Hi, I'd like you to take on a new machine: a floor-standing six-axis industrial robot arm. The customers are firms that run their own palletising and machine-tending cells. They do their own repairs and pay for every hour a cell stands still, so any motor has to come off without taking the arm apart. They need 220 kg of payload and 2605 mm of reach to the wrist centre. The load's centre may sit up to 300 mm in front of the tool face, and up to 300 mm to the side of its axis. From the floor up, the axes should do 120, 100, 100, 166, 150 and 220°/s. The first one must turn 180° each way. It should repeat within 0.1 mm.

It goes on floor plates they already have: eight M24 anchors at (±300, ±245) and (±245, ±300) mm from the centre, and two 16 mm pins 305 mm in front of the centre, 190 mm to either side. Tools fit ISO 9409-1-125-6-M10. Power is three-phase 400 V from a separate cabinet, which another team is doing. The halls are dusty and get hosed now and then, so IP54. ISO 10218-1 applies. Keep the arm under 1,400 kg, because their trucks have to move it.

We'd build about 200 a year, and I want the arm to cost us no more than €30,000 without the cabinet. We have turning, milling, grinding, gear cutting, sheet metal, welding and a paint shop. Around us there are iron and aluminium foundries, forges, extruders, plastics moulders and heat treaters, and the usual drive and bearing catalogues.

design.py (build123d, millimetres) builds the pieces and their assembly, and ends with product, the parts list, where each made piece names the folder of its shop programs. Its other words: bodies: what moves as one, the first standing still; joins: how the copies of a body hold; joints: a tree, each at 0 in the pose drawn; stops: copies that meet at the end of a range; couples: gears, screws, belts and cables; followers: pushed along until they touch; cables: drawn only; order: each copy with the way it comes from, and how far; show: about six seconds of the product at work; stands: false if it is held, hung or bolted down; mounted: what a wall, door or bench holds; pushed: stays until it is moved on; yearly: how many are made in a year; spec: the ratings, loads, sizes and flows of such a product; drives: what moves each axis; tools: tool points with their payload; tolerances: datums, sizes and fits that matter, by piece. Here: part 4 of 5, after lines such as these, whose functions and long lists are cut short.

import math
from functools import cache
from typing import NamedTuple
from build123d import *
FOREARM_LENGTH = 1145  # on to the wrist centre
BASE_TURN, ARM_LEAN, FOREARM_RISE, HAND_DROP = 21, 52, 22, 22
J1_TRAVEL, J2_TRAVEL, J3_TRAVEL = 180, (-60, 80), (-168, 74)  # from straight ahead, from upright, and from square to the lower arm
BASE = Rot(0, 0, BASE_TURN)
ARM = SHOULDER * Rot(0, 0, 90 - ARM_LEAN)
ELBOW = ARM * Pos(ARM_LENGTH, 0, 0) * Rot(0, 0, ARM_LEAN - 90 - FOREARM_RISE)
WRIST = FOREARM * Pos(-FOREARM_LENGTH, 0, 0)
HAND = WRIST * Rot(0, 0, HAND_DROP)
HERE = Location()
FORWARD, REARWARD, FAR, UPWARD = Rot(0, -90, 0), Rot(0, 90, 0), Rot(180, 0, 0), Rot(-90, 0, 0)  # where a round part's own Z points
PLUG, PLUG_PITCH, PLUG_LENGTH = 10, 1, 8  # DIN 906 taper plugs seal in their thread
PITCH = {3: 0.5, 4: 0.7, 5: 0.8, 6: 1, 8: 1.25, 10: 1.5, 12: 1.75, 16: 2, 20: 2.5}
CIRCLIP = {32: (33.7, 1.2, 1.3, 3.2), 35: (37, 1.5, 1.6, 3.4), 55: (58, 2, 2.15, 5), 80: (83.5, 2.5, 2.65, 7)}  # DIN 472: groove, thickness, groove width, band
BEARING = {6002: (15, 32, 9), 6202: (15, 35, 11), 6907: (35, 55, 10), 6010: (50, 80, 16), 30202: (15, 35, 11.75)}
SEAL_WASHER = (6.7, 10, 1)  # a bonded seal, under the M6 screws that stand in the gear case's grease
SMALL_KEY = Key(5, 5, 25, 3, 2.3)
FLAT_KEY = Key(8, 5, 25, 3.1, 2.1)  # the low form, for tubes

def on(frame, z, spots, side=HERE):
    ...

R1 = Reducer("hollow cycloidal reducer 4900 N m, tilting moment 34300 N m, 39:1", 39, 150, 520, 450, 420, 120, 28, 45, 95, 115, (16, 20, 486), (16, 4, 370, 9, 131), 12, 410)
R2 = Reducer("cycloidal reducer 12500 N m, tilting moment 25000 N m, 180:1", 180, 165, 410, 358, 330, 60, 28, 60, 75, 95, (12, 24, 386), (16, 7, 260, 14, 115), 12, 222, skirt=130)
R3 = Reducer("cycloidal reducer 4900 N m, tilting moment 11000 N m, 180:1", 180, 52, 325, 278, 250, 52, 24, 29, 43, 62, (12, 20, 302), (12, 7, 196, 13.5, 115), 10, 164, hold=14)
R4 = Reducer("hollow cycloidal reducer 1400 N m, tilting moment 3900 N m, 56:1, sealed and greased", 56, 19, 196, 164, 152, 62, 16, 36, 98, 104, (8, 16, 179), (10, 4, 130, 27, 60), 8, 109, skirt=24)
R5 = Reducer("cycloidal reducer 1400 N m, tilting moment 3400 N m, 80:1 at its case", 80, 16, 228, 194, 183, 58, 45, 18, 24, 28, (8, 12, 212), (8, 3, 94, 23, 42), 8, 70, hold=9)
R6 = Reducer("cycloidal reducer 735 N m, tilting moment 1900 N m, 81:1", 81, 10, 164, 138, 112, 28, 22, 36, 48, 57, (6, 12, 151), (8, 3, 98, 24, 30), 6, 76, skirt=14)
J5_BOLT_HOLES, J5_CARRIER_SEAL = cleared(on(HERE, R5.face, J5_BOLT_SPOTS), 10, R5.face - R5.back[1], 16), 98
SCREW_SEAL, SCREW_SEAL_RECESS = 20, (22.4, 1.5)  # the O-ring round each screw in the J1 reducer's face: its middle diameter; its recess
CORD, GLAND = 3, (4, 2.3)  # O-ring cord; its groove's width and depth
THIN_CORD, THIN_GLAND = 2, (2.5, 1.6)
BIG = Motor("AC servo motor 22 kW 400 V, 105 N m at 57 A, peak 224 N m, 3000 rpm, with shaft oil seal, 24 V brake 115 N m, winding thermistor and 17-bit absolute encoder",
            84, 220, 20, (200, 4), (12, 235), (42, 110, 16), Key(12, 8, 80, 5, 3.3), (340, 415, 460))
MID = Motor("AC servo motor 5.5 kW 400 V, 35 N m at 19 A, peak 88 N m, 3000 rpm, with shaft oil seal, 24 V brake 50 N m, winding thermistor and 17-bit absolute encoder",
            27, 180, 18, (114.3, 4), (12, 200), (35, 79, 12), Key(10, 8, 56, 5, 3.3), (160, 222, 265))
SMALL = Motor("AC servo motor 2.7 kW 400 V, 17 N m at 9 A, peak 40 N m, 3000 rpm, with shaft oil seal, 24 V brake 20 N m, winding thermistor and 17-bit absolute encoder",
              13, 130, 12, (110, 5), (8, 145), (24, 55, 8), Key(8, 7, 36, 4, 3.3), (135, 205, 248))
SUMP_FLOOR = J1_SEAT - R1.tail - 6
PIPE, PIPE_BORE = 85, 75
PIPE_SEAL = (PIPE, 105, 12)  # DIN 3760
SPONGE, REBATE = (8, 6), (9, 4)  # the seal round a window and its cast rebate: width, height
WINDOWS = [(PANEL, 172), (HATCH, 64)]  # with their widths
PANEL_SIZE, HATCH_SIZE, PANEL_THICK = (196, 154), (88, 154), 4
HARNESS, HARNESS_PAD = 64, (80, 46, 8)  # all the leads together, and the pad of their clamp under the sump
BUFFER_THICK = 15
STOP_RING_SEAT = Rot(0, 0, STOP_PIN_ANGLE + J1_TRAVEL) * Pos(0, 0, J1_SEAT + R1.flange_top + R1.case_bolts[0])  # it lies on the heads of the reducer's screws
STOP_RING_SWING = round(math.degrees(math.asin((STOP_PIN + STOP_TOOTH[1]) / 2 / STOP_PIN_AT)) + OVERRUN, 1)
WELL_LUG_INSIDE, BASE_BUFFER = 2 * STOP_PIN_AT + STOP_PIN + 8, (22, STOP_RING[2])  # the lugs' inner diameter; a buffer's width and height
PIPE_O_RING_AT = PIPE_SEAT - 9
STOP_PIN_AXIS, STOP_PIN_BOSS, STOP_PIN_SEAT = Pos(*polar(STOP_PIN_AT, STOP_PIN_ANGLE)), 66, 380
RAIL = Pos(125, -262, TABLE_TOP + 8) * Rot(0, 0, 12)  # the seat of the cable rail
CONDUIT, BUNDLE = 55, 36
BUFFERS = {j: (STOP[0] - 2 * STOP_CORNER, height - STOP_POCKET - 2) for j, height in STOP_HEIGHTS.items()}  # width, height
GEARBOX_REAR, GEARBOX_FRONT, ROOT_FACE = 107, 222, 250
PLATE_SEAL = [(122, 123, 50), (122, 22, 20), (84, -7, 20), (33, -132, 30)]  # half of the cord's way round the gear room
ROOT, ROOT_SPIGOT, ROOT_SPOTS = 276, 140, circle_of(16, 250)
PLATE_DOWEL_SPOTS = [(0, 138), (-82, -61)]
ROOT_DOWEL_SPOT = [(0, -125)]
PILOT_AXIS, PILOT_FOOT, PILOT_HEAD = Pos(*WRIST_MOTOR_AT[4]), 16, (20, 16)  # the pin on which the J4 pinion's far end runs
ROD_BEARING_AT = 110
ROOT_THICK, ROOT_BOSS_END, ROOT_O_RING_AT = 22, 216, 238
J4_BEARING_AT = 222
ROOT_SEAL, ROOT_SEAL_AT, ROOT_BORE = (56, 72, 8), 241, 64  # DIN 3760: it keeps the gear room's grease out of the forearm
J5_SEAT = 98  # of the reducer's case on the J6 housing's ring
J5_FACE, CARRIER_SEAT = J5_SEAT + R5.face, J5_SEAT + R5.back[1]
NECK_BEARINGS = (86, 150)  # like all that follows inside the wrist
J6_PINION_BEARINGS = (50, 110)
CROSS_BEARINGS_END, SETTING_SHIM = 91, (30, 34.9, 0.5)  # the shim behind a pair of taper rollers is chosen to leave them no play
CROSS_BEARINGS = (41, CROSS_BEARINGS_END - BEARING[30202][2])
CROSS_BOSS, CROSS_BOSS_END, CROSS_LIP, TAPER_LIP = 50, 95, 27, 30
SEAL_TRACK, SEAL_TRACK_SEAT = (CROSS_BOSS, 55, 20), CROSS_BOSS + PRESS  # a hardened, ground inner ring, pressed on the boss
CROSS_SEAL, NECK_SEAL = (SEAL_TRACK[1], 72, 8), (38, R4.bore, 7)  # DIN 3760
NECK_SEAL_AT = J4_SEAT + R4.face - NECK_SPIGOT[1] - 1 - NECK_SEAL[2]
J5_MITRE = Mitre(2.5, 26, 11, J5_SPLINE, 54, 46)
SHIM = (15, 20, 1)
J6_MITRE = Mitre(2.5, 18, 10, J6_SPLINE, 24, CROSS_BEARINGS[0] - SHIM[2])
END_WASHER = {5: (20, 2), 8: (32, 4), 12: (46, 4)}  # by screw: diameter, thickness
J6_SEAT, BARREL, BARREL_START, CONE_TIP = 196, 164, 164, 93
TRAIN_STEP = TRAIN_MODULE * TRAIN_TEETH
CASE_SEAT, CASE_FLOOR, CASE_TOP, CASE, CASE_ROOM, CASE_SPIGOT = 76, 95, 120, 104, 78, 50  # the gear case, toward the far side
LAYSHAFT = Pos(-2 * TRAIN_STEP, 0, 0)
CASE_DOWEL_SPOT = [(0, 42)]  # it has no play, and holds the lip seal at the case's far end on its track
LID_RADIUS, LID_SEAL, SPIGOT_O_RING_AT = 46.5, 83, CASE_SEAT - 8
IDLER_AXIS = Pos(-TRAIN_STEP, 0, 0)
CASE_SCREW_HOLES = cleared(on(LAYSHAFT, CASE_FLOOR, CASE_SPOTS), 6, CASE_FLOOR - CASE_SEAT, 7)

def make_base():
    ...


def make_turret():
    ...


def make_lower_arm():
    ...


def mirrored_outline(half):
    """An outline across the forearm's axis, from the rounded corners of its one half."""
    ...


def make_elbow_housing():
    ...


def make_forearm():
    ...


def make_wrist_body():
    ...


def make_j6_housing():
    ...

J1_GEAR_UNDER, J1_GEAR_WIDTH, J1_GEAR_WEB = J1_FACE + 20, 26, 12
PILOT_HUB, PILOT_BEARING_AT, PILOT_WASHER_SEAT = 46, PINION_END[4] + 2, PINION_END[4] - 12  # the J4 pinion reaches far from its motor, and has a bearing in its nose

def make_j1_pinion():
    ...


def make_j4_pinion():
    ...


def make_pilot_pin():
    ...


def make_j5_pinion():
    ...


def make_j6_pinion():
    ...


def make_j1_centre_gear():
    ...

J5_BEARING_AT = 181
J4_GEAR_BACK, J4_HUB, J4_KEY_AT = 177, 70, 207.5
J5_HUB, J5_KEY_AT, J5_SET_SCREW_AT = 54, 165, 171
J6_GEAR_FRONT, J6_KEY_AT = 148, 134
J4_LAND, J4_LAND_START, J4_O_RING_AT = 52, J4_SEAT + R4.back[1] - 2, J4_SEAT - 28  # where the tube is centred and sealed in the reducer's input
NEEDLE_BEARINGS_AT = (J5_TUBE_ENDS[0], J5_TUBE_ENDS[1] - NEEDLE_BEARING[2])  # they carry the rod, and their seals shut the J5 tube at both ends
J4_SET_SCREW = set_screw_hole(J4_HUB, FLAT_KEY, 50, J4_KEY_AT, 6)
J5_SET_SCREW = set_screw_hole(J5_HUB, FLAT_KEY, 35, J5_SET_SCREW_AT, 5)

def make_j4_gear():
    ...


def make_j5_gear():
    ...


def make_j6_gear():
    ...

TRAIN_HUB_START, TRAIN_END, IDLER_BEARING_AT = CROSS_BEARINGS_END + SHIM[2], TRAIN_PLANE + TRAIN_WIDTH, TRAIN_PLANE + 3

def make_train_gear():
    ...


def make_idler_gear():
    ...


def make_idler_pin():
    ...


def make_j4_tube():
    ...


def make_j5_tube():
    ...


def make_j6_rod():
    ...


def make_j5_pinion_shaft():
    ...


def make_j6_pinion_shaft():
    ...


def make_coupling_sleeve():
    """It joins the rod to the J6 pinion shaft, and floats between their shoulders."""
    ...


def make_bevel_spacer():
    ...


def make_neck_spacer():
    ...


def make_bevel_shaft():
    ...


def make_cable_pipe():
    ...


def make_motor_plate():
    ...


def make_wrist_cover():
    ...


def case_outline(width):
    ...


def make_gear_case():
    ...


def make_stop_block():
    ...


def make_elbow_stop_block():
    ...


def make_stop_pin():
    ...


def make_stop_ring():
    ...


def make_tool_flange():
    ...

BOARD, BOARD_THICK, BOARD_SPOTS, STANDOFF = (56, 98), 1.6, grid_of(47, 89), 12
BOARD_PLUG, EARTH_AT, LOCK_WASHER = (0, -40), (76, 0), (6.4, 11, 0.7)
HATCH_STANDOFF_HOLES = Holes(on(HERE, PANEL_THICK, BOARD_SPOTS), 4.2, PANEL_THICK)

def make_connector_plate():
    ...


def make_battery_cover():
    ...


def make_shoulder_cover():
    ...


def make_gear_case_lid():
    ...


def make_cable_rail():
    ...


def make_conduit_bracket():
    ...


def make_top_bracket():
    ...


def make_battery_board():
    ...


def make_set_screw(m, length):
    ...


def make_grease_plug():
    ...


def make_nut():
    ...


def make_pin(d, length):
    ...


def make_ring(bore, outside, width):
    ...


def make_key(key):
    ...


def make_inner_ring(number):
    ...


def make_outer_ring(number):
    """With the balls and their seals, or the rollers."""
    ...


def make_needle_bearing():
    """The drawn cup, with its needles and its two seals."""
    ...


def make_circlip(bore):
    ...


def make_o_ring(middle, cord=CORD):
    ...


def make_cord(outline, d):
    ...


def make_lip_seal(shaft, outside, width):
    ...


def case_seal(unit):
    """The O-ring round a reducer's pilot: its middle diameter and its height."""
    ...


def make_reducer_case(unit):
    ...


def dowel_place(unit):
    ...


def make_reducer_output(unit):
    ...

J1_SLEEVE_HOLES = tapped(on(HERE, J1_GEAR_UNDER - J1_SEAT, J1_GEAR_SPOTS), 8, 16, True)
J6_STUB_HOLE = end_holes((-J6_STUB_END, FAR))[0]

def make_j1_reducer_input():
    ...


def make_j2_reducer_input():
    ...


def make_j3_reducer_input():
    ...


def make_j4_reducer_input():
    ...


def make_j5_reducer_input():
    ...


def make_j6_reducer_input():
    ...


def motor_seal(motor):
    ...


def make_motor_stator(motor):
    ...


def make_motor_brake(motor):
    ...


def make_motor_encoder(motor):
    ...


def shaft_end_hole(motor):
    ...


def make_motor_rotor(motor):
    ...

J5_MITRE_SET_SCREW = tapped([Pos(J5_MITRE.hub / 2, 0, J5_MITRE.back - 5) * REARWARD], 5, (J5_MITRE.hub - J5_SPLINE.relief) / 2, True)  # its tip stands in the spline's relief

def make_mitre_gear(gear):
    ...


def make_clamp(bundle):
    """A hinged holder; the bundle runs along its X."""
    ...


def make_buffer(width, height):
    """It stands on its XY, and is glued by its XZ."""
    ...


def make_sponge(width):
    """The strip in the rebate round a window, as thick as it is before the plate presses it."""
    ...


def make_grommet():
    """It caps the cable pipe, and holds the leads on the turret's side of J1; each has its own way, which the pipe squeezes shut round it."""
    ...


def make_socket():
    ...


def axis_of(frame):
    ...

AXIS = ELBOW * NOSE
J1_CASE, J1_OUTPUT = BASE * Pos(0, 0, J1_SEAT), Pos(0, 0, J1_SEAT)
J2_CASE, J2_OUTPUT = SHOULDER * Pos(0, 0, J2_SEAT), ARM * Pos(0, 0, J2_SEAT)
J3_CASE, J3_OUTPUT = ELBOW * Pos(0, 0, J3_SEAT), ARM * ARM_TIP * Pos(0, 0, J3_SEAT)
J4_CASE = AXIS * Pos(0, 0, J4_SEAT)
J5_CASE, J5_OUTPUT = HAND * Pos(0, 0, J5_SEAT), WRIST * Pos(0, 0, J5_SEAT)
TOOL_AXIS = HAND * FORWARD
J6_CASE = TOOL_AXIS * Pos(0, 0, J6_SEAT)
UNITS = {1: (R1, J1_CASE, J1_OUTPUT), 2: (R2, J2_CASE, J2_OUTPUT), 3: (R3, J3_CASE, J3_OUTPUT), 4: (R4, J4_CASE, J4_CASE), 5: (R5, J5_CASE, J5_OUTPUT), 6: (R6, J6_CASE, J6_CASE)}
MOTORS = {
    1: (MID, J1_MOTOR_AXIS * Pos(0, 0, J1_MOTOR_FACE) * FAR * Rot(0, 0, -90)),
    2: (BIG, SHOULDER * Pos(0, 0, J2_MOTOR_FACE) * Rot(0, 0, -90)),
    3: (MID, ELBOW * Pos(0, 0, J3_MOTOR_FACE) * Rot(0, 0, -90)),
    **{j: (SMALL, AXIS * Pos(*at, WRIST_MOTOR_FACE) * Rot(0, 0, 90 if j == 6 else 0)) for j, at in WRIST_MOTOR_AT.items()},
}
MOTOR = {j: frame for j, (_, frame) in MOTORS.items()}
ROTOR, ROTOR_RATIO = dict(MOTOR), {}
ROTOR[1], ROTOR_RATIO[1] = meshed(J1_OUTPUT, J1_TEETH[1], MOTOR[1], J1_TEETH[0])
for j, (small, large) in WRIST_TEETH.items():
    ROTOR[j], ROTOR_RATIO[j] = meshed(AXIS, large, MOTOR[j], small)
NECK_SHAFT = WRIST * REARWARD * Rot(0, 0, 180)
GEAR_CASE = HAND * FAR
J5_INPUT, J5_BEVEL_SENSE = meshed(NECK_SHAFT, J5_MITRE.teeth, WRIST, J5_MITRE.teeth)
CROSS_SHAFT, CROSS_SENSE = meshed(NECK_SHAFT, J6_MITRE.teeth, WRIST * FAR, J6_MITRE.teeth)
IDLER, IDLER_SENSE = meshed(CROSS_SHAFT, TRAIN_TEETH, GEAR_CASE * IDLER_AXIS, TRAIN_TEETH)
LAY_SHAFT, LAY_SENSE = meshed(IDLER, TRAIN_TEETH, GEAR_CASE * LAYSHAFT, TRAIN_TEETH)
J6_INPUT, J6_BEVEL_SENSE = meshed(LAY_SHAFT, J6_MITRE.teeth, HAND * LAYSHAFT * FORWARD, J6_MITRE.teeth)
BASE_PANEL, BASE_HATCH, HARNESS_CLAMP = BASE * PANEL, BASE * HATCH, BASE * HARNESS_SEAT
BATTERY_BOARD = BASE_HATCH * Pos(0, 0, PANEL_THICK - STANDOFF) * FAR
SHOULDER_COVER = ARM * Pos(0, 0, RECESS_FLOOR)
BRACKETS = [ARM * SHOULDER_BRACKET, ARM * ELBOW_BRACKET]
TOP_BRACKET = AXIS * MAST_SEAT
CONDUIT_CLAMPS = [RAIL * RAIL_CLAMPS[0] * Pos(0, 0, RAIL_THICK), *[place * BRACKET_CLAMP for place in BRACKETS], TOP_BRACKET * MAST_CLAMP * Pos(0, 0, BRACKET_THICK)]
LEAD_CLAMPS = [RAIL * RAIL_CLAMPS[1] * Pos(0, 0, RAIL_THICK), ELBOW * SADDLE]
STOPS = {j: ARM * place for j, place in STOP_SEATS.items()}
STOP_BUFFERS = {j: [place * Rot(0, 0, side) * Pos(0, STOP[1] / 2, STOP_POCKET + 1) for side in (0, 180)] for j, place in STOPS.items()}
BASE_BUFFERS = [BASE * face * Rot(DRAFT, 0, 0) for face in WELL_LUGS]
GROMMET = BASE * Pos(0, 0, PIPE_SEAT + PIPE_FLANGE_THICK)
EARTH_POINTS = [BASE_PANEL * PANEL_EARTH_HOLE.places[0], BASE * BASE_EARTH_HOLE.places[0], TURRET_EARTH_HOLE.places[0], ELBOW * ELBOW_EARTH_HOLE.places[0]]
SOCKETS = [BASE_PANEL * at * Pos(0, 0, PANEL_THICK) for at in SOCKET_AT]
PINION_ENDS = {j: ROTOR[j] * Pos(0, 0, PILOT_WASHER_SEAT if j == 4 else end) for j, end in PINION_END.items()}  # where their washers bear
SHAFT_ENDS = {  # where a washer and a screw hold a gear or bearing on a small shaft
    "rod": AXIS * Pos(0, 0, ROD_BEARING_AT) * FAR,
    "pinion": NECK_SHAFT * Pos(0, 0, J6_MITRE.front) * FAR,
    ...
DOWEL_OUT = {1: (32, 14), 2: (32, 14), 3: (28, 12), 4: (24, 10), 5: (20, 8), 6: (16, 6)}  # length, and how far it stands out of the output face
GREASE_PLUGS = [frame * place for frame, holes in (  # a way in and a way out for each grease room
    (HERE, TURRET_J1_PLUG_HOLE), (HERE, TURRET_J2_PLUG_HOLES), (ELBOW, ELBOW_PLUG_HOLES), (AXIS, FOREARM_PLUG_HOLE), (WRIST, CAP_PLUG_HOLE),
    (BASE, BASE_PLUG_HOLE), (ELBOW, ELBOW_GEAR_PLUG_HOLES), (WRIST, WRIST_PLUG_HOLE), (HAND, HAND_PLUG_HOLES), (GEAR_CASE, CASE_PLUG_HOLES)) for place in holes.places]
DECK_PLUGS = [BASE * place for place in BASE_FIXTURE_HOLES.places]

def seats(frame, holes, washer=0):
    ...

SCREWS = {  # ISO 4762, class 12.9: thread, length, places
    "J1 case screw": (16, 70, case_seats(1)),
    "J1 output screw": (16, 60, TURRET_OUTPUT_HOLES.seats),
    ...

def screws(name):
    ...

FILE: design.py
def key_in(frame, key, d, middle):
    return frame * Pos(d / 2 - key.in_shaft, 0, middle) * make_key(key)


def set_screw_on(frame, key, d, hole, length):
    """A set screw whose tip bears on the key."""
    return frame * Pos(d / 2 - key.in_shaft + key.height + length, 0, hole.places[0].position.Z) * REARWARD * make_set_screw(hole.d, length)


def dowel(j):
    (unit, _, output), (length, out) = UNITS[j], DOWEL_OUT[j]
    return output * dowel_place(unit) * Pos(0, 0, out - length) * make_pin(unit.dowel, length)


def case_o_ring(j):
    unit, case, _ = UNITS[j]
    return case * Pos(0, 0, case_seal(unit)[1]) * make_o_ring(case_seal(unit)[0])


def output_o_ring(j):
    unit, _, output = UNITS[j]
    return output * Pos(0, 0, unit.face - GLAND[1] + CORD / 2) * make_o_ring(unit.seal)


SPIGOT_O_RINGS = {  # middle diameter, place
    "Pipe O-ring": (PIPE - 2 * GLAND[1] + CORD, Pos(0, 0, PIPE_O_RING_AT)),
    "Forearm O-ring": (ROOT_SPIGOT - 2 * GLAND[1] + CORD, AXIS * Pos(0, 0, ROOT_O_RING_AT)),
    "J4 tube O-ring": (J4_LAND - 2 * GLAND[1] + CORD, AXIS * Pos(0, 0, J4_O_RING_AT)),
    "Gear case O-ring": (CASE_SPIGOT + 2 * GLAND[1] - CORD, GEAR_CASE * LAYSHAFT * Pos(0, 0, SPIGOT_O_RING_AT)),
}


def spigot_o_ring(name):
    middle, place = SPIGOT_O_RINGS[name]
    return place * make_o_ring(middle)


def motor_o_ring(j):
    return MOTOR[j] * Pos(0, 0, CORD / 2 - GLAND[1]) * make_o_ring(motor_seal(MOTORS[j][0]))


def end_washer(m):
    return make_ring(m + 0.4, *END_WASHER[m])


BEARINGS = {  # the places of each size, in the order of their copies
    6010: [AXIS * Pos(0, 0, J4_BEARING_AT), *[NECK_SHAFT * Pos(0, 0, at) for at in NECK_BEARINGS]],
    6907: [AXIS * Pos(0, 0, J5_BEARING_AT)],
    6202: [*[NECK_SHAFT * Pos(0, 0, at) for at in J6_PINION_BEARINGS], ROTOR[4] * Pos(0, 0, PILOT_BEARING_AT)],
    6002: [AXIS * Pos(0, 0, ROD_BEARING_AT), IDLER * Pos(0, 0, IDLER_BEARING_AT)],
    30202: [shaft * Pos(0, 0, at) for shaft in (CROSS_SHAFT, LAY_SHAFT) for at in CROSS_BEARINGS],
}
SETTING_SHIMS = [shaft * Pos(0, 0, CROSS_BEARINGS_END) for shaft in (CROSS_SHAFT, LAY_SHAFT)]
SHIMS = [BEARINGS[6002][0] * Pos(0, 0, BEARING[6002][2]), *[shaft * Pos(0, 0, at) for shaft in (CROSS_SHAFT, LAY_SHAFT) for at in (J6_MITRE.back, CROSS_BEARINGS_END)]]

if __name__ == "__main__":
    mitre_5, mitre_6, train_gear, bevel_shaft, bracket = make_mitre_gear(J5_MITRE), make_mitre_gear(J6_MITRE), make_train_gear(), make_bevel_shaft(), make_conduit_bracket()
    assembly = Compound(children=[
        # links
        BASE * make_base(),  # Base-1
        HERE * make_turret(),  # Turret-1
        ARM * make_lower_arm(),  # Lower arm-1
        SHOULDER_COVER * make_shoulder_cover(),  # Shoulder cover-1
        ELBOW * make_elbow_housing(),  # Elbow housing-1
        AXIS * make_motor_plate(),  # Motor plate-1
        AXIS * make_forearm(),  # Forearm-1
        WRIST * make_wrist_body(),  # Wrist body-1
        HAND * make_j6_housing(),  # J6 housing-1
        WRIST * make_wrist_cover(),  # Wrist cover-1
        GEAR_CASE * make_gear_case(),  # Gear case-1
        GEAR_CASE * Pos(0, 0, CASE_TOP) * make_gear_case_lid(),  # Gear case lid-1
        TOOL_AXIS * make_tool_flange(),  # Tool flange-1
        # reducers
        J1_CASE * make_reducer_case(R1),  # J1 reducer case-1
        J1_OUTPUT * make_reducer_output(R1),  # J1 reducer output-1
        J1_OUTPUT * make_j1_reducer_input(),  # J1 reducer input-1
        J2_CASE * make_reducer_case(R2),  # J2 reducer case-1
        J2_OUTPUT * make_reducer_output(R2),  # J2 reducer output-1
        J2_CASE * Rot(0, 0, -90) * make_j2_reducer_input(),  # J2 reducer input-1
        J3_CASE * make_reducer_case(R3),  # J3 reducer case-1
        J3_OUTPUT * make_reducer_output(R3),  # J3 reducer output-1
        J3_CASE * Rot(0, 0, -90) * make_j3_reducer_input(),  # J3 reducer input-1
        J4_CASE * make_reducer_case(R4),  # J4 reducer case-1
        J4_CASE * make_reducer_output(R4),  # J4 reducer output-1
        J4_CASE * make_j4_reducer_input(),  # J4 reducer input-1
        J5_CASE * make_reducer_case(R5),  # J5 reducer case-1
        J5_OUTPUT * make_reducer_output(R5),  # J5 reducer output-1
        J5_INPUT * Pos(0, 0, J5_SEAT) * make_j5_reducer_input(),  # J5 reducer input-1
        J6_CASE * make_reducer_case(R6),  # J6 reducer case-1
        J6_CASE * make_reducer_output(R6),  # J6 reducer output-1
        J6_INPUT * Pos(0, 0, J6_SEAT - 2 * TRAIN_STEP) * make_j6_reducer_input(),  # J6 reducer input-1
        # motors
        MOTOR[2] * make_motor_stator(BIG),  # Shoulder motor stator-1
        ROTOR[2] * make_motor_rotor(BIG),  # Shoulder motor rotor-1
        MOTOR[2] * make_motor_brake(BIG),  # Shoulder motor brake-1
        MOTOR[2] * make_motor_encoder(BIG),  # Shoulder motor encoder-1
        *[MOTOR[j] * make_motor_stator(MID) for j in (1, 3)],  # Main motor stator
        *[ROTOR[j] * make_motor_rotor(MID) for j in (1, 3)],  # Main motor rotor
        *[MOTOR[j] * make_motor_brake(MID) for j in (1, 3)],  # Main motor brake
        *[MOTOR[j] * make_motor_encoder(MID) for j in (1, 3)],  # Main motor encoder
        *[MOTOR[j] * make_motor_stator(SMALL) for j in (4, 5, 6)],  # Wrist motor stator
        *[ROTOR[j] * make_motor_rotor(SMALL) for j in (4, 5, 6)],  # Wrist motor rotor
        *[MOTOR[j] * make_motor_brake(SMALL) for j in (4, 5, 6)],  # Wrist motor brake
        *[MOTOR[j] * make_motor_encoder(SMALL) for j in (4, 5, 6)],  # Wrist motor encoder
        # gears and shafts
        ROTOR[1] * make_j1_pinion(),  # J1 pinion-1
        Pos(0, 0, J1_GEAR_UNDER) * make_j1_centre_gear(),  # J1 centre gear-1
        ROTOR[4] * make_j4_pinion(),  # J4 pinion-1
        ROTOR[5] * make_j5_pinion(),  # J5 pinion-1
        ROTOR[6] * make_j6_pinion(),  # J6 pinion-1
        AXIS * make_j4_gear(),  # J4 gear-1
        AXIS * make_j5_gear(),  # J5 gear-1
        AXIS * make_j6_gear(),  # J6 gear-1
        AXIS * make_j4_tube(),  # J4 tube-1
        AXIS * make_j5_tube(),  # J5 tube-1
        AXIS * make_j6_rod(),  # J6 rod-1
        NECK_SHAFT * make_j5_pinion_shaft(),  # J5 pinion shaft-1
        NECK_SHAFT * make_j6_pinion_shaft(),  # J6 pinion shaft-1
        NECK_SHAFT * make_coupling_sleeve(),  # Coupling sleeve-1
        AXIS * PILOT_AXIS * make_pilot_pin(),  # Pilot pin-1
        NECK_SHAFT * make_bevel_spacer(),  # Bevel spacer-1
        NECK_SHAFT * make_neck_spacer(),  # Neck spacer-1
        *[place * mitre_5 for place in (NECK_SHAFT, J5_INPUT)],  # J5 mitre gear
        *[place * mitre_6 for place in (NECK_SHAFT, CROSS_SHAFT, LAY_SHAFT, J6_INPUT)],  # J6 mitre gear
        *[place * bevel_shaft for place in (CROSS_SHAFT, LAY_SHAFT)],  # Bevel shaft
        *[place * train_gear for place in (CROSS_SHAFT, LAY_SHAFT)],  # Train gear
        IDLER * make_idler_gear(),  # Idler gear-1
        GEAR_CASE * IDLER_AXIS * make_idler_pin(),  # Idler pin-1
        # bearings and what holds them
        *[place * make_inner_ring(6010) for place in BEARINGS[6010]],  # 6010 inner ring
        *[place * make_outer_ring(6010) for place in BEARINGS[6010]],  # 6010 outer ring
        *[place * make_inner_ring(6907) for place in BEARINGS[6907]],  # 6907 inner ring
        *[place * make_outer_ring(6907) for place in BEARINGS[6907]],  # 6907 outer ring
        *[place * make_inner_ring(6202) for place in BEARINGS[6202]],  # 6202 inner ring
        *[place * make_outer_ring(6202) for place in BEARINGS[6202]],  # 6202 outer ring
        *[place * make_inner_ring(6002) for place in BEARINGS[6002]],  # 6002 inner ring
        *[place * make_outer_ring(6002) for place in BEARINGS[6002]],  # 6002 outer ring
        *[place * make_inner_ring(30202) for place in BEARINGS[30202]],  # 30202 inner ring
        *[place * make_outer_ring(30202) for place in BEARINGS[30202]],  # 30202 outer ring
        *[AXIS * Pos(0, 0, at) * make_needle_bearing() for at in NEEDLE_BEARINGS_AT],  # Needle bearing
        *[place * make_ring(*SETTING_SHIM) for place in SETTING_SHIMS],  # Setting shim
        *[place * make_circlip(80) for place in (BEARINGS[6010][0] * FAR, BEARINGS[6010][2] * Pos(0, 0, BEARING[6010][2]))],  # Circlip 80
        BEARINGS[6907][0] * FAR * make_circlip(55),  # Circlip 55-1
        BEARINGS[6202][1] * Pos(0, 0, BEARING[6202][2]) * make_circlip(35),  # Circlip 35-1
        *[place * Pos(0, 0, SETTING_SHIM[2]) * make_circlip(35) for place in SETTING_SHIMS],  # Circlip 35
        BEARINGS[6002][1] * FAR * make_circlip(32),  # Circlip 32-1
        *[place * make_ring(*SHIM) for place in SHIMS],  # Shim ring
        *[end * end_washer(5) for end in SHAFT_ENDS.values()],  # Shaft end washer
        *[PINION_ENDS[j] * end_washer(8) for j in (4, 5, 6)],  # Pinion washer
        PINION_ENDS[1] * end_washer(12),  # J1 pinion washer-1
        *[key_in(AXIS, FLAT_KEY, d, at) for d, at in ((50, J4_KEY_AT), (35, J5_KEY_AT))],  # Flat key
        key_in(AXIS, SMALL_KEY, 15, J6_KEY_AT),  # Small key-1
        set_screw_on(AXIS, FLAT_KEY, 50, J4_SET_SCREW, 8),  # J4 set screw-1
        set_screw_on(AXIS, FLAT_KEY, 35, J5_SET_SCREW, 6),  # Set screw-1
        *[place * J5_MITRE_SET_SCREW.places[0] * Pos(0, 0, 10 - J5_MITRE_SET_SCREW.depth) * make_set_screw(5, 10) for place in (NECK_SHAFT, J5_INPUT)],  # Mitre set screw
        # dowels
        *[dowel(j) for j in (1, 2)],  # Dowel 12
        dowel(3),  # Dowel 10-1
        dowel(4),  # J4 dowel-1
        dowel(5),  # Dowel 8-1
        AXIS * Pos(*ROOT_DOWEL_SPOT[0], ROOT_FACE - 10) * make_pin(8, 20),  # Dowel 8-2
        *[place * make_pin(8, 20) for place in on(AXIS, GEARBOX_REAR - 10, PLATE_DOWEL_SPOTS)],  # Dowel 8
        dowel(6),  # Dowel 6-1
        GEAR_CASE * LAYSHAFT * Pos(*CASE_DOWEL_SPOT[0], CASE_SEAT - 8) * make_pin(6, 16),  # Dowel 6-2
        # seals and plugs
        case_o_ring(1),  # J1 case O-ring-1
        case_o_ring(2),  # J2 case O-ring-1
        case_o_ring(3),  # J3 case O-ring-1
        case_o_ring(4),  # J4 case O-ring-1
        WRIST * Pos(0, 0, CARRIER_SEAT + GLAND[1] - CORD / 2) * make_o_ring(J5_CARRIER_SEAL),  # J5 carrier O-ring-1
        case_o_ring(6),  # J6 case O-ring-1
        output_o_ring(1),  # J1 output O-ring-1
        output_o_ring(2),  # J2 output O-ring-1
        output_o_ring(3),  # J3 output O-ring-1
        output_o_ring(4),  # J4 output O-ring-1
        output_o_ring(5),  # J5 output O-ring-1
        output_o_ring(6),  # J6 output O-ring-1
        motor_o_ring(2),  # Shoulder motor O-ring-1
        *[motor_o_ring(j) for j in (1, 3)],  # Main motor O-ring
        *[motor_o_ring(j) for j in (4, 5, 6)],  # Wrist motor O-ring
        spigot_o_ring("Pipe O-ring"),  # Pipe O-ring-1
        spigot_o_ring("Forearm O-ring"),  # Forearm O-ring-1
        spigot_o_ring("J4 tube O-ring"),  # J4 tube O-ring-1
        spigot_o_ring("Gear case O-ring"),  # Gear case O-ring-1
        AXIS * Pos(0, 0, GEARBOX_REAR - GLAND[1] + CORD / 2) * make_cord(mirrored_outline(PLATE_SEAL), CORD),  # Motor plate seal-1
        GEAR_CASE * Pos(0, 0, CASE_TOP - THIN_GLAND[1] + THIN_CORD / 2) * make_cord(case_outline(LID_SEAL), THIN_CORD),  # Lid seal-1
        *[place * make_o_ring(SCREW_SEAL, THIN_CORD) for place in on(J1_OUTPUT, R1.face - SCREW_SEAL_RECESS[1] + THIN_CORD / 2, R1.output_spots)],  # J1 screw O-ring
        *[place * make_ring(*SEAL_WASHER) for place in seats(GEAR_CASE, CASE_SCREW_HOLES)],  # Case sealing washer
        BASE_PANEL * Pos(0, 0, -REBATE[1]) * make_sponge(WINDOWS[0][1]),  # Connector plate gasket-1
        BASE_HATCH * Pos(0, 0, -REBATE[1]) * make_sponge(WINDOWS[1][1]),  # Battery cover gasket-1
        Pos(0, 0, SUMP_FLOOR - PIPE_SEAL[2]) * make_lip_seal(*PIPE_SEAL),  # Pipe lip seal-1
        GEAR_CASE * Pos(0, 0, CASE_SEAT + 2) * make_lip_seal(*CROSS_SEAL),  # Wrist lip seal-1
        WRIST * FAR * Pos(0, 0, CROSS_BOSS_END - SEAL_TRACK[2]) * make_ring(*SEAL_TRACK),  # Seal track-1
        AXIS * Pos(0, 0, ROOT_SEAL_AT + ROOT_SEAL[2]) * FAR * make_lip_seal(*ROOT_SEAL),  # Root lip seal-1
        AXIS * Pos(0, 0, NECK_SEAL_AT) * make_lip_seal(*NECK_SEAL),  # Neck lip seal-1
        *[place * make_grease_plug() for place in GREASE_PLUGS],  # Grease plug
        *[place * make_grease_plug() for place in DECK_PLUGS],  # Deck plug
        # stops
        BASE * STOP_RING_SEAT * make_stop_ring(),  # Stop ring-1
        STOP_PIN_AXIS * make_stop_pin(),  # Stop pin-1
        *[place * make_buffer(*BASE_BUFFER) for place in BASE_BUFFERS],  # Base buffer
        STOPS[2] * make_stop_block(),  # Stop block-1
        *[place * make_buffer(*BUFFERS[2]) for place in STOP_BUFFERS[2]],  # Stop buffer
        STOPS[3] * make_elbow_stop_block(),  # Elbow stop block-1

        *[place * make_buffer(*BUFFERS[3]) for place in STOP_BUFFERS[3]],  # Elbow stop buffer
        # cable ways and electrics
        HERE * make_cable_pipe(),  # Cable pipe-1
        GROMMET * make_grommet(),  # Cable grommet-1
        RAIL * make_cable_rail(),  # Cable rail-1
        *[place * bracket for place in BRACKETS],  # Conduit bracket
        TOP_BRACKET * make_top_bracket(),  # Top bracket-1
        *[place * make_clamp(CONDUIT) for place in CONDUIT_CLAMPS],  # Conduit clamp
        *[place * make_clamp(BUNDLE) for place in LEAD_CLAMPS],  # Lead clamp
        HARNESS_CLAMP * make_clamp(HARNESS),  # Harness clamp-1
        BASE_PANEL * make_connector_plate(),  # Connector plate-1
        BASE_HATCH * make_battery_cover(),  # Battery cover-1
        SOCKETS[0] * make_socket(),  # Power socket-1
        SOCKETS[1] * make_socket(),  # Arm power socket-1
        SOCKETS[2] * make_socket(),  # Encoder socket-1
        BATTERY_BOARD * make_battery_board(),  # Battery board-1
        *[place * make_ring(3, HATCH_STANDOFF_HOLES.d, STANDOFF) for place in on(BASE_HATCH, PANEL_THICK, BOARD_SPOTS, FAR)],  # Standoff
        *[place * make_ring(*LOCK_WASHER) for place in (*EARTH_POINTS, BASE_PANEL * Pos(*EARTH_AT, PANEL_THICK))],  # Toothed lock washer
        BASE_PANEL * Pos(*EARTH_AT, PANEL_THICK + LOCK_WASHER[2]) * make_nut(),  # Earth nut-1
        # screws
        *screws("J1 case screw"),  # J1 case screw
        *screws("J1 output screw"),  # J1 output screw
        *screws("J1 gear screw"),  # J1 gear screw
        *screws("J1 pinion screw"),  # J1 pinion screw
        *screws("J1 motor screw"),  # J1 motor screw
        *screws("Pipe screw"),  # Pipe screw
        *screws("J2 case screw"),  # J2 case screw
        *screws("J2 output screw"),  # J2 output screw
        *screws("J2 motor screw"),  # J2 motor screw
        *screws("J2 input screw"),  # J2 input screw
        *screws("J3 input screw"),  # J3 input screw
        *screws("J3 case screw"),  # J3 case screw
        *screws("J3 output screw"),  # J3 output screw
        *screws("J3 motor screw"),  # J3 motor screw
        *screws("Forearm screw"),  # Forearm screw
        *screws("Motor plate screw"),  # Motor plate screw
        *screws("Wrist motor screw"),  # Wrist motor screw
        *screws("J4 pinion screw"),  # J4 pinion screw
        *screws("J5 pinion screw"),  # J5 pinion screw
        *screws("J6 pinion screw"),  # J6 pinion screw
        *screws("J4 case screw"),  # J4 case screw
        *screws("J4 output screw"),  # J4 output screw
        *screws("J5 case screw"),  # J5 case screw
        *screws("J5 output screw"),  # J5 output screw
        *screws("Wrist cover screw"),  # Wrist cover screw
        *screws("Gear case screw"),  # Gear case screw
        *screws("Lid screw"),  # Lid screw
        *screws("Shaft end screw"),  # Shaft end screw
        *screws("J6 case screw"),  # J6 case screw
        *screws("J6 output screw"),  # J6 output screw
        *screws("Shoulder cover screw"),  # Shoulder cover screw
        *screws("Bracket screw"),  # Bracket screw
        *screws("Stop screw"),  # Stop screw
        *screws("Elbow stop screw"),  # Elbow stop screw
        *screws("Rail screw"),  # Rail screw
        *screws("Top bracket screw"),  # Top bracket screw
        *screws("Clamp screw"),  # Clamp screw
        *screws("Saddle screw"),  # Saddle screw
        *screws("Connector plate screw"),  # Connector plate screw
        *screws("Battery cover screw"),  # Battery cover screw
        *screws("Earth stud"),  # Earth stud
        *screws("Earth screw"),  # Earth screw
        *screws("Socket screw"),  # Socket screw
        *screws("Board screw"),  # Board screw
    ])


# ================================================================ the product
YELLOW, BLACK = "#ffd21e paint", "black paint"
IRON, GEAR_STEEL, SHAFT_STEEL, ALUMINIUM, SHEET = "ductile iron", "case-hardening steel 16MnCr5", "alloy steel 42CrMo4", "aluminium 6061-T6", "mild steel S235"
MADE = {  # material, finish
    "Base": ("cast iron", BLACK),
    **dict.fromkeys(["Turret", "Lower arm", "Elbow housing", "Forearm", "Wrist body", "J6 housing"], (IRON, YELLOW)),
    "Wrist cover": (ALUMINIUM, YELLOW),
    "Gear case": (ALUMINIUM, YELLOW),
    "Motor plate": (ALUMINIUM, "aluminium"),
    "Tool flange": (SHAFT_STEEL, "blackened steel"),
    **dict.fromkeys(["J1 pinion", "J1 centre gear", "J4 pinion", "J5 pinion", "J6 pinion", "J4 gear", "J5 gear", "J6 gear", "Train gear", "Idler gear"], (GEAR_STEEL, "steel")),
    **dict.fromkeys(["J4 tube", "J5 tube", "J5 pinion shaft", "J6 pinion shaft", "Bevel shaft", "Idler pin", "Bevel spacer"], (SHAFT_STEEL, "steel")),
    "Cable pipe": ("steel C45", "blackened steel"),
    **dict.fromkeys(["Shoulder cover", "Gear case lid"], (SHEET, YELLOW)),
    **dict.fromkeys(["Cable rail", "Conduit bracket", "Connector plate"], (SHEET, BLACK)),
    "Top bracket": (SHEET, "zinc steel"),
    "Battery board": ("FR4", "green"),
    "Battery cover": (SHEET, BLACK),
    **dict.fromkeys(["Stop block", "Elbow stop block"], ("steel C45", "blackened steel")),
    "Stop pin": (SHAFT_STEEL, "blackened steel"),
    "Stop ring": ("wear steel 450 HB", "blackened steel"),
    **dict.fromkeys(["Pilot pin", "Coupling sleeve"], (SHAFT_STEEL, "steel")),
    "J6 rod": (SHAFT_STEEL, "steel"),
    "Neck spacer": (SHEET, "steel"),
}
MOTOR_NAME = {1: ("Main motor", 1), 2: ("Shoulder motor", 1), 3: ("Main motor", 2), 4: ("Wrist motor", 1), 5: ("Wrist motor", 2), 6: ("Wrist motor", 3)}
PAINTED_SCREWS = ["J1 output screw", "J2 case screw", "J3 case screw", "J3 output screw", "Forearm screw", "J4 case screw", "J4 output screw", "J5 case screw", "Wrist cover screw", "J6 case screw",
                  "Shoulder cover screw", "Lid screw"]
# What turns with a shaft, or reaches into a grease room, is bought with a coat that locks and seals its thread.
COATED_SCREWS, COAT = ["J1 output screw", "J1 gear screw", "J1 pinion screw", "J2 input screw", "J3 input screw", "J4 pinion screw", "J5 pinion screw", "J6 pinion screw", "Shaft end screw",
                       "Forearm screw"], " with thread lock"


def xyz(vector):
    return [round(v, 4) for v in vector]


def threads(holes):
    return [{"male": False, "d": holes.d, "pitch": PITCH[holes.d], "from": xyz(p.position), "to": xyz((p * Pos(0, 0, -holes.depth)).position)} for p in holes.places]


def bought(name, material, finish, grams=None, holes=None, **words):
    return {"bought": name, "material": material, "finish": finish, **({"grams": round(grams)} if grams else {}), **({"threads": threads(holes)} if holes else {}), **words}


def o_ring(middle, cord=CORD):
    return {"bought": f"ORING {middle - cord:g}x{cord}", "material": "rubber NBR"}


pieces = {name: {"folder": name.lower().replace(" ", "_"), "material": material, "finish": finish} for name, (material, finish) in MADE.items()}
for j, (unit, _, _) in UNITS.items():
    grams = 1000 * unit.kg
    pieces[f"J{j} reducer case"] = bought(unit.name, "steel", YELLOW if j > 1 else "blackened steel", 0.38 * grams)
    pieces[f"J{j} reducer output"] = bought(unit.name, "steel", YELLOW if j in (4, 6) else "steel", 0.58 * grams, unit.output_holes)
    pieces[f"J{j} reducer input"] = bought(unit.name, "steel", "steel", holes={1: J1_SLEEVE_HOLES, 6: J6_STUB_HOLE}.get(j))
    pieces[f"J{j} output O-ring"] = o_ring(unit.seal)
    pieces |= {"J5 carrier O-ring": o_ring(J5_CARRIER_SEAL)} if unit is R5 else {f"J{j} case O-ring": o_ring(case_seal(unit)[0])}
for name, motor in (("Shoulder motor", BIG), ("Main motor", MID), ("Wrist motor", SMALL)):
    grams = 1000 * motor.kg
    pieces[f"{name} stator"] = bought(motor.name, "steel", BLACK, 0.55 * grams)
    pieces[f"{name} rotor"] = bought(motor.name, "steel", "steel", 0.24 * grams, shaft_end_hole(motor))
    pieces[f"{name} brake"] = bought(motor.name, "steel", BLACK, 0.18 * grams)
    pieces[f"{name} encoder"] = bought(motor.name, "aluminium", BLACK, 0.03 * grams)
    pieces[f"{name} O-ring"] = o_ring(motor_seal(motor))
for number, (bore, outside, width) in BEARING.items():
    kind = f"taper roller bearing {number}" if number == 30202 else f"deep-groove ball bearing {number}-2RS"
    name = f"BEARING {number}" if number in (6002, 6202) else f"{kind}, {bore} x {outside} x {width}"
    pieces[f"{number} inner ring"] = pieces[f"{number} outer ring"] = bought(name, "bearing steel 100Cr6", "steel")
for name, (middle, _) in SPIGOT_O_RINGS.items():
    pieces[name] = o_ring(middle)
for bore, (_, thick, _, _) in CIRCLIP.items():
    pieces[f"Circlip {bore}"] = bought(f"circlip DIN 472 {bore} x {thick}", "spring steel", "blackened steel", flexible=True)
for name, key in (("Flat key", FLAT_KEY), ("Small key", SMALL_KEY)):
    pieces[name] = bought(f"parallel key DIN 6885 A {key.width} x {key.height} x {key.length}", "steel C45", "steel")
for name, m in (("Shaft end washer", 5), ("Pinion washer", 8), ("J1 pinion washer", 12)):
    pieces[name] = bought(f"shaft end washer M{m}, {END_WASHER[m][0]} x {END_WASHER[m][1]}", "steel C45", "blackened steel")
for name, (m, length, _) in SCREWS.items():
    pieces[name] = {"bought": f"ISO4762 M{m}x{length}" + COAT * (name in COATED_SCREWS), "finish": YELLOW if name in PAINTED_SCREWS else "blackened steel"}
pieces |= {
    "J5 mitre gear": bought("mitre gear, module 2.5, 26 teeth, case-hardened and lapped, bore splined to order, module 1, 35 teeth", GEAR_STEEL, "steel", holes=J5_MITRE_SET_SCREW),
    "J6 mitre gear": bought("mitre gear, module 2.5, 18 teeth, case-hardened and lapped, bore splined to order, module 0.8, 16 teeth", GEAR_STEEL, "steel"),
    "Shim ring": bought("shim ring 15 x 20 x 1", "steel", "steel"),
    "J4 set screw": {"bought": "ISO4026 M6x8" + COAT},
    "Set screw": {"bought": "ISO4026 M5x6" + COAT},
    "Mitre set screw": {"bought": "ISO4026 M5x10" + COAT},
    "Needle bearing": bought("drawn cup needle bearing HK 1816-2RS, 18 x 24 x 16", "bearing steel 100Cr6", "steel"),
    "Dowel 12": {"bought": "ISO2338 12x32"},
    "Dowel 10": {"bought": "ISO2338 10x28"},
    "J4 dowel": {"bought": "ISO2338 8x24"},
    "Dowel 8": {"bought": "ISO2338 8x20"},
    "Dowel 6": {"bought": "ISO2338 6x16"},
    "Pipe lip seal": bought("shaft seal DIN 3760 A 85 x 105 x 12", "rubber NBR", "black rubber"),
    "Wrist lip seal": bought("shaft seal with dust lip DIN 3760 AS 55 x 72 x 8", "rubber FKM", "black rubber"),
    "Seal track": bought("plunge-ground inner ring IR 50 x 55 x 20", "bearing steel 100Cr6", "steel"),
    "Root lip seal": bought("shaft seal DIN 3760 A 56 x 72 x 8", "rubber FKM", "black rubber"),
    "Neck lip seal": bought("shaft seal DIN 3760 A 38 x 62 x 7", "rubber FKM", "black rubber"),
    "Motor plate seal": bought(f"round sealing cord {CORD}, vulcanised endless", "rubber NBR", "black rubber"),
    "Lid seal": bought(f"round sealing cord {THIN_CORD}, vulcanised endless", "rubber NBR", "black rubber"),
    **dict.fromkeys(["Connector plate gasket", "Battery cover gasket"], bought(f"self-adhesive EPDM sponge strip {SPONGE[0]} x {SPONGE[1]}", "foam", "black rubber")),
    "J1 screw O-ring": o_ring(SCREW_SEAL, THIN_CORD),
    "Case sealing washer": bought("bonded sealing washer M6, 6.7 x 10 x 1", "steel", "zinc steel"),
    "Setting shim": bought("bearing shim 30 x 35, chosen from 0.2 to 0.8 thick", "steel", "steel"),
    **dict.fromkeys(["Grease plug", "Deck plug"], bought("taper screw plug DIN 906 M10x1", "steel", "zinc steel", threads=[{"male": True, "d": PLUG, "pitch": PLUG_PITCH, "from": [0, 0, 0], "to": [0, 0, -PLUG_LENGTH]}])),
    **{name: bought(f"polyurethane buffer pad, 95 Shore A, {width} x {height} x {BUFFER_THICK}", "TPU", "black rubber")
       for name, (width, height) in (("Base buffer", BASE_BUFFER), ("Stop buffer", BUFFERS[2]), ("Elbow stop buffer", BUFFERS[3]))},
    "Conduit clamp": bought("conduit holder NW 48, for 55 outside, with steel sleeves in its foot", "PA6", "black plastic", 90),
    "Lead clamp": bought("cable holder for a bundle of 36, with steel sleeves in its foot", "PA6", "black plastic", 55),
    "Harness clamp": bought("cable holder for a bundle of 64, with steel sleeves in its foot", "PA6", "black plastic", 110),
    "Power socket": bought("bulkhead connector 16B, keyed, 500 V, four modules: 3 of one pole 100 A for J2, 1 of three poles 40 A for J1", "aluminium", "grey paint", 380),
    "Arm power socket": bought("bulkhead connector 16B, keyed, 500 V, four modules: 1 of three poles 40 A for J3, 2 of six poles 16 A for the wrist, 1 of twelve poles 10 A for the brakes", "aluminium", "grey paint", 360),
    "Encoder socket": bought("bulkhead connector 16B, keyed, 72 signal contacts", "aluminium", "grey paint", 340),
    "Standoff": {"bought": f"STANDOFF M3x{STANDOFF}"},
    "Cable grommet": bought("slit cable entry grommet with flange, 75 x 24, thirteen ways", "rubber NBR", "black rubber"),
    "Toothed lock washer": bought("toothed lock washer DIN 6797 A M6", "spring steel", "zinc steel"),
    "Earth nut": {"bought": "ISO4032 M6"},
}


def copies(name, *numbers):
    """The named copies of a piece: the first, or all of a kind of screw, if none are numbered."""
    return [f"{name}-{k}" for k in numbers or range(1, len(SCREWS[name][2]) + 1 if name in SCREWS else 2)]


def all_of(*names):
    return [copy for name in names for copy in ([name] if name.rpartition("-")[2].isdigit() else copies(name))]


def motor_parts(j, *parts):
    name, k = MOTOR_NAME[j]
    return [f"{name} {part}-{k}" for part in parts or ("stator", "brake", "encoder", "O-ring")]


def shaft_end(which):
    k = list(SHAFT_ENDS).index(which) + 1
    return [f"Shaft end washer-{k}", f"Shaft end screw-{k}"]


J1_SCREW_SEALS, CASE_WASHERS = copies("J1 screw O-ring", *range(1, len(R1.output_spots) + 1)), copies("Case sealing washer", 1, 2, 3, 4)
bodies = {
    "base": all_of("Base"),
    "turret": all_of("Turret", "J1 reducer output", "J1 output O-ring", "J1 output screw", *J1_SCREW_SEALS, "Earth screw-2", "Toothed lock washer-3", "Dowel 12-1", "Cable pipe", "Pipe O-ring",
                     "Cable grommet", "Pipe screw", *motor_parts(1), "J1 motor screw", "J2 reducer case", "J2 case O-ring", "Stop pin",
                     "J2 case screw", *motor_parts(2), "J2 motor screw", *copies("Grease plug", 1, 2, 3), "Cable rail", "Rail screw", "Conduit clamp-1", "Lead clamp-1", *copies("Clamp screw", 1, 2, 9, 10)),
    "lower arm": all_of("Lower arm", "J2 reducer output", "J2 output O-ring", "J2 output screw", "Dowel 12-2", "J3 reducer output", "J3 output O-ring", "J3 output screw", "Dowel 10", "Shoulder cover",
                        "Shoulder cover screw", *copies("Conduit bracket", 1, 2), "Bracket screw", *copies("Conduit clamp", 2, 3), *copies("Clamp screw", 3, 4, 5, 6), "Stop block", "Elbow stop block",
                        *copies("Stop buffer", 1, 2), *copies("Elbow stop buffer", 1, 2), "Stop screw", "Elbow stop screw"),
    "upper arm": all_of("Elbow housing", "J3 reducer case", "J3 case O-ring", "J3 case screw", *motor_parts(3), "J3 motor screw", "Forearm", "Forearm screw", *copies("Dowel 8", 2, 3, 4), "Motor plate",
                        "Motor plate screw", *motor_parts(4), *motor_parts(5), *motor_parts(6), "Wrist motor screw", "J4 reducer case", "J4 case O-ring", "J4 case screw", "6010 outer ring-1", "Circlip 80-1",
                        "6002 outer ring-1", *copies("Grease plug", 4, 5, 6, 9, 10), "Top bracket", "Top bracket screw", "Conduit clamp-4", *copies("Clamp screw", 7, 8), "Lead clamp-2",
                        *copies("Saddle screw", 1, 2), "Forearm O-ring", "Motor plate seal", "Earth screw-3", "Toothed lock washer-4", "Root lip seal", "Pilot pin", "6202 inner ring-3"),
    "wrist": all_of("Wrist body", "J4 reducer output", "J4 output O-ring", "J4 output screw", "J4 dowel", "Neck lip seal", "J5 reducer output", "J5 carrier O-ring", "J5 output O-ring", "J5 output screw", "Dowel 8-1",
                    "Wrist cover", "Wrist cover screw", *copies("6010 outer ring", 2, 3), "Neck spacer", "Circlip 80-2", *copies("30202 outer ring", 1, 2), "Setting shim-1", "Circlip 35-2", "Seal track", *copies("Grease plug", 7, 11)),
    "hand": all_of("J6 housing", "J5 reducer case", "J5 case screw", *copies("Grease plug", 12, 13, 14, 15), "Gear case", "Gear case screw", "Dowel 6-2",
                   "Gear case lid", "Lid screw", "Wrist lip seal", "Idler pin", "6002 inner ring-2", *shaft_end("idler"), *copies("30202 outer ring", 3, 4), "Setting shim-2", "Circlip 35-3",
                   "J6 reducer case", "J6 case O-ring", "J6 case screw", "Gear case O-ring", "Lid seal", *CASE_WASHERS),
    "flange": all_of("Tool flange", "J6 reducer output", "J6 output O-ring", "J6 output screw", "Dowel 6-1"),
    "stop ring": all_of("Stop ring"),
    "J1 input": all_of("J1 reducer input", "J1 centre gear", "J1 gear screw"),
    "J1 rotor": all_of(*motor_parts(1, "rotor"), "J1 pinion", "J1 pinion washer", "J1 pinion screw"),
    "J2 rotor": all_of(*motor_parts(2, "rotor"), "J2 reducer input", "J2 input screw"),
    "J3 rotor": all_of(*motor_parts(3, "rotor"), "J3 reducer input", "J3 input screw"),
    **{f"J{j} rotor": all_of(*motor_parts(j, "rotor"), f"J{j} pinion", f"Pinion washer-{j - 3}", f"J{j} pinion screw", *["6202 outer ring-3"] * (j == 4)) for j in (4, 5, 6)},
    "J4 shaft": all_of("J4 tube", "J4 gear", "J4 reducer input", "Flat key-1", "J4 set screw", "J4 tube O-ring", "6010 inner ring-1", "6907 outer ring", "Circlip 55"),
    "J5 shaft": all_of("J5 tube", "J5 gear", "J5 pinion shaft", "J5 mitre gear-1", "Flat key-2", "Set screw", "Mitre set screw-1", "6907 inner ring", *copies("6010 inner ring", 2, 3),
                       *copies("6202 outer ring", 1, 2), "Circlip 35", *copies("Needle bearing", 1, 2)),
    "J5 input": all_of("J5 reducer input", "J5 mitre gear-2", "Mitre set screw-2"),
    "J6 shaft": all_of("J6 rod", "J6 gear", "J6 pinion shaft", "Coupling sleeve", "J6 mitre gear-1", "Bevel spacer", "Small key", "6002 inner ring-1", "Shim ring-1", *copies("6202 inner ring", 1, 2),
                       *shaft_end("rod"), *shaft_end("pinion")),
    "cross shaft": all_of("Bevel shaft-1", "J6 mitre gear-2", "Train gear-1", *copies("30202 inner ring", 1, 2), *copies("Shim ring", 2, 3), *shaft_end("cross mitre"), *shaft_end("cross gear")),
    "idler": all_of("Idler gear", "6002 outer ring-2", "Circlip 32"),
    "layshaft": all_of("Bevel shaft-2", "J6 mitre gear-3", "Train gear-2", *copies("30202 inner ring", 3, 4), *copies("Shim ring", 4, 5), *shaft_end("lay mitre"), *shaft_end("lay gear")),
    "J6 input": all_of("J6 reducer input", "J6 mitre gear-4", *shaft_end("input")),
}


def hinge(name, parent, body, frame, *travel):
    return {"name": name, "type": "hinge", "on": parent, "moves": body, "at": xyz(frame.position), "axis": xyz(axis_of(frame)), **({"range": list(travel)} if travel else {})}


ELBOW_ANGLE = 90 - ARM_LEAN + FOREARM_RISE - 90
joints = [
    hinge("J1", "base", "turret", J1_CASE, BASE_TURN - J1_TRAVEL, BASE_TURN + J1_TRAVEL),
    hinge("J2", "turret", "lower arm", J2_CASE, *[ARM_LEAN + limit for limit in J2_TRAVEL]),
    hinge("J3", "lower arm", "upper arm", J3_CASE, *[ELBOW_ANGLE + limit for limit in J3_TRAVEL]),
    hinge("J4", "upper arm", "wrist", J4_CASE, -300, 300),
    hinge("J5", "wrist", "hand", J5_CASE, -125 - HAND_DROP, 125 - HAND_DROP),
    hinge("J6", "hand", "flange", J6_CASE, -360, 360),
    {**hinge("stop ring", "base", "stop ring", STOP_RING_SEAT, -STOP_RING_SWING, STOP_RING_SWING), "lifts_off": True},
    *[hinge(body, parent, body, frame) for body, parent, frame in (
        ("J1 input", "turret", J1_OUTPUT),
        *[(f"J{j} rotor", "turret" if j < 3 else "upper arm", MOTOR[j]) for j in MOTOR],
        ("J4 shaft", "upper arm", AXIS * Pos(0, 0, J4_BEARING_AT)),
        ("J5 shaft", "wrist", AXIS * Pos(0, 0, FOREARM_LENGTH - NECK_BEARINGS[1])),
        ("J5 input", "hand", J5_CASE),
        ("J6 shaft", "upper arm", AXIS * Pos(0, 0, ROD_BEARING_AT)),
        ("cross shaft", "wrist", BEARINGS[30202][0]),
        ("idler", "hand", BEARINGS[6002][1]),
        ("layshaft", "hand", BEARINGS[30202][2]),
        ("J6 input", "hand", J6_CASE))],
]


def geared(follows, drive, ratio, follower, driver):
    return {"follows": follows, "drive": drive, "ratio": ratio, "between": [follower, driver]}


# The wrist is a differential: the J5 motor also follows J4, and the J6 motor follows J4 and J5, so that their gears stay in mesh. A couple follows one joint only
couples = [
    *[{**geared(body, f"J{j}", {3: -R3.ratio, 5: -R5.ratio - 1}.get(j, UNITS[j][0].ratio), f"J{j} reducer input-1", f"J{j} reducer output-1"), "unit": True}
      for j, body in enumerate(["J1 input", "J2 rotor", "J3 rotor", "J4 shaft", "J5 input", "J6 input"], 1)],
    geared("J1 rotor", "J1 input", ROTOR_RATIO[1], "J1 pinion-1", "J1 centre gear-1"),
    geared("J5 shaft", "J5 input", -J5_BEVEL_SENSE * R5.ratio / (R5.ratio + 1), "J5 mitre gear-1", "J5 mitre gear-2"),  # the input makes 81 turns in its case for 80 in the wrist
    geared("layshaft", "J6 input", J6_BEVEL_SENSE, "J6 mitre gear-3", "J6 mitre gear-4"),
    geared("idler", "layshaft", LAY_SENSE, "Idler gear-1", "Train gear-2"),
    geared("cross shaft", "idler", IDLER_SENSE, "Train gear-1", "Idler gear-1"),
    geared("J6 shaft", "cross shaft", -CROSS_SENSE, "J6 mitre gear-1", "J6 mitre gear-2"),
    *[geared(f"J{j} rotor", f"J{j} shaft", ROTOR_RATIO[j], f"J{j} pinion-1", f"J{j} gear-1") for j in (4, 5, 6)],
]

# Lasting torque: no more than the reducer's rating at 15 rpm, nor than 80% of motor times ratio. Peak: the same, with 2 to 2.5 times the rating and the motor's peak; the drive limits its current there.
# The rated load has its centre up to 300 in front of the flange and 300 off its axis. Standing still it asks 11400 N m of J2, which has no balancer, 1300 N m of J4 and J5, and 650 N m of J6.
# Of J3 it asks 4% more than the lasting torque with forearm and hand both level; a working cycle, by whose mean the reducer is chosen, only passes through that pose.
RATINGS = {1: (4000, 10000, 120), 2: (12000, 24000, 100), 3: (4900, 12000, 100), 4: (1400, 2800, 166), 5: (1400, 2800, 150), 6: (735, 1470, 220)}  # N m rated and peak, degrees a second
drives = [{"joint": f"J{j}", "by": motor_parts(j, "stator", "rotor"), "rated": rated, "peak": peak, "speed": speed, "brake": True, **({"with": f"J{j - 1}"} if j > 4 else {})}
          for j, (rated, peak, speed) in RATINGS.items()]


joins = [[a, b, "press"] for a, b in (
    *zip(["Dowel 12-1", "Dowel 12-2", "Dowel 10-1", "J4 dowel-1", "Dowel 8-1", "Dowel 6-1"], [f"J{j} reducer output-1" for j in UNITS]),
    *[(f"Dowel 8-{k}", "Elbow housing-1") for k in (2, 3, 4)],
    ("Dowel 6-2", "J6 housing-1"), ("Idler pin-1", "Gear case-1"), ("Pipe lip seal-1", "Base-1"), ("Wrist lip seal-1", "Gear case-1"), ("Cable grommet-1", "Cable pipe-1"),
    ("Root lip seal-1", "Forearm-1"), ("Neck lip seal-1", "J4 reducer output-1"), ("Seal track-1", "Wrist body-1"), ("Stop pin-1", "Turret-1"), ("Pilot pin-1", "Elbow housing-1"),
    ("6010 inner ring-1", "J4 tube-1"), ("6907 inner ring-1", "J5 tube-1"), ("6202 outer ring-3", "J4 pinion-1"), ("6002 outer ring-2", "Idler gear-1"),
    *[(f"Needle bearing-{k}", "J5 tube-1") for k in (1, 2)],
    *[(f"6010 inner ring-{k}", "J5 pinion shaft-1") for k in (2, 3)],
    *[(f"6202 inner ring-{k}", "J6 pinion shaft-1") for k in (1, 2)],
    *[(f"30202 inner ring-{k}", f"Bevel shaft-{(k + 1) // 2}") for k in (1, 2, 3, 4)],
    *[(f"Standoff-{k}", "Battery cover-1") for k in (1, 2, 3, 4)])]
joins += [[f"{buffer}-{k}", f"{piece}-1", "glue"] for buffer, piece in (("Base buffer", "Base"), ("Stop buffer", "Stop block"), ("Elbow stop buffer", "Elbow stop block")) for k in (1, 2)]
joins += [[f"{cover} gasket-1", "Base-1", "glue"] for cover in ("Connector plate", "Battery cover")]
# A circlip is squeezed with pliers, and springs into its groove
joins += [[f"Circlip {clip}", f"{housing}-1", "snap"] for clip, housing in (
    ("80-1", "Forearm"), ("80-2", "Wrist body"), ("55-1", "J4 gear"), ("35-1", "J5 pinion shaft"), ("35-2", "Wrist body"), ("35-3", "Gear case"), ("32-1", "Idler gear"))]


# ---------------------------------------------------------------- order of assembly
def first(*names):
    return {"put": all_of(*names)}


def put(frame, travel, *names):
    """A step: the copies come in against the frame's Z."""
    return {"put": [copy for name in names for copy in ([name] if name[0] == "@" else all_of(name))], "from": xyz(axis_of(frame)), "travel": travel}


def screw_in(name, *numbers):
    _, length, places = SCREWS[name]
    return put(places[numbers[0] - 1 if numbers else 0], length + 60, *copies(name, *numbers))


def group(name, *steps):
    return {"group": name, "steps": list(steps)}


def rings(number, k):
    return f"{number} inner ring-{k}", f"{number} outer ring-{k}"


def key_onto(frame, name):
    return put(frame * REARWARD, 15, name)


def end_screwed(which):
    washer, screw = shaft_end(which)
    return put(SHAFT_ENDS[which], 30, washer), put(SHAFT_ENDS[which], 30, screw)


def reducer(j, dowel_copy, *more):
    case = UNITS[j][1]
    return group(f"J{j} reducer", first(*[f"J{j} reducer {part}" for part in ("case", "output", "input")]), put(case * FAR, 80, f"J{j} case O-ring"),
                 put(case, 60, f"J{j} output O-ring", dowel_copy), *more)


def motor_fitted(j, screw, *numbers):
    washer = {1: "J1 pinion washer", 2: None, 3: None}.get(j, f"Pinion washer-{j - 3}")
    geared_up = [put(MOTOR[j], 130, f"J{j} pinion"), put(MOTOR[j], 40, washer), screw_in(f"J{j} pinion screw")] if washer else []
    geared_up += [put(MOTOR[j], 20, *rings(6202, 3))] if j == 4 else []
    return (group(f"J{j} motor", first(*motor_parts(j, "stator", "rotor", "brake", "encoder")), put(MOTOR[j], 130, *motor_parts(j, "O-ring")), *geared_up),
            put(MOTOR[j] * FAR, 200, f"@J{j} motor"), screw_in(screw, *numbers))


def bevel_shaft_built(name, k, shaft):
    return group(name, first(f"Bevel shaft-{k}"), put(shaft * FAR, 50, *rings(30202, 2 * k - 1)), put(shaft, 50, *rings(30202, 2 * k)), put(shaft * FAR, 40, f"Shim ring-{2 * k}"),
                 put(shaft, 40, f"Shim ring-{2 * k + 1}"))


def plugs_in(*numbers):
    return [put(GREASE_PLUGS[k - 1], 12, f"Grease plug-{k}") for k in numbers]


def earthed(k):
    return put(EARTH_POINTS[k], 20, f"Toothed lock washer-{k + 1}"), screw_in("Earth screw", k)


def clamp_fitted(copy, k, frame):
    return put(frame, 20, copy), screw_in("Clamp screw", 2 * k - 1, 2 * k)


# The J2 and J3 input gears go on their motors first, and come out with them; as parts of the reducers they are put with those
# The harness is drawn in last, before the clamps and the two plates of the base are shut; the grease goes in, and each axis is zeroed with a gauge pinned across its two zero holes.
BACK = AXIS * FAR
order = [
    first("Base"),
    put(HERE, 160, "Pipe lip seal"), put(HERE, 120, *copies("Deck plug", 1, 2, 3, 4)), put(HERE, 60, *copies("Base buffer", 1, 2)), *plugs_in(8), *earthed(1), put(HARNESS_CLAMP, 170, "Harness clamp"), screw_in("Saddle screw", 3, 4),
    put(BASE_PANEL, 20, "Connector plate gasket", "Battery cover gasket"),
    group("connector plate", first("Connector plate"), put(BASE_PANEL * FAR, 20, "Toothed lock washer-1"), screw_in("Earth stud"), put(BASE_PANEL, 30, "Toothed lock washer-5"), put(BASE_PANEL, 30, "Earth nut"),
          put(BASE_PANEL, 40, "Power socket", "Arm power socket", "Encoder socket"), screw_in("Socket screw")),
    put(BASE_PANEL, 60, "@connector plate"), screw_in("Connector plate screw"),
    group("battery cover", first("Battery cover"), put(BASE_HATCH, 30, *copies("Standoff", 1, 2, 3, 4)), put(BATTERY_BOARD, 30, "Battery board"), screw_in("Board screw")),
    put(BASE_HATCH, 60, "@battery cover"), screw_in("Battery cover screw"),

    # J1 and the turret
    reducer(1, "Dowel 12-1"), put(HERE, 160, "@J1 reducer"), screw_in("J1 case screw"),
    put(HERE, 100, "Stop ring"), put(HERE, 40, "J1 centre gear"), screw_in("J1 gear screw"), put(HERE, 20, *J1_SCREW_SEALS),
    put(HERE, 100, "Turret"), screw_in("J1 output screw"), put(HERE, 120, "Stop pin"),
    group("cable pipe", first("Cable pipe"), put(FAR, 250, "Pipe O-ring")),
    put(HERE, 300, "@cable pipe"), screw_in("Pipe screw"), put(HERE, 40, "Cable grommet"), *plugs_in(1), *earthed(2),
    *motor_fitted(1, "J1 motor screw"),
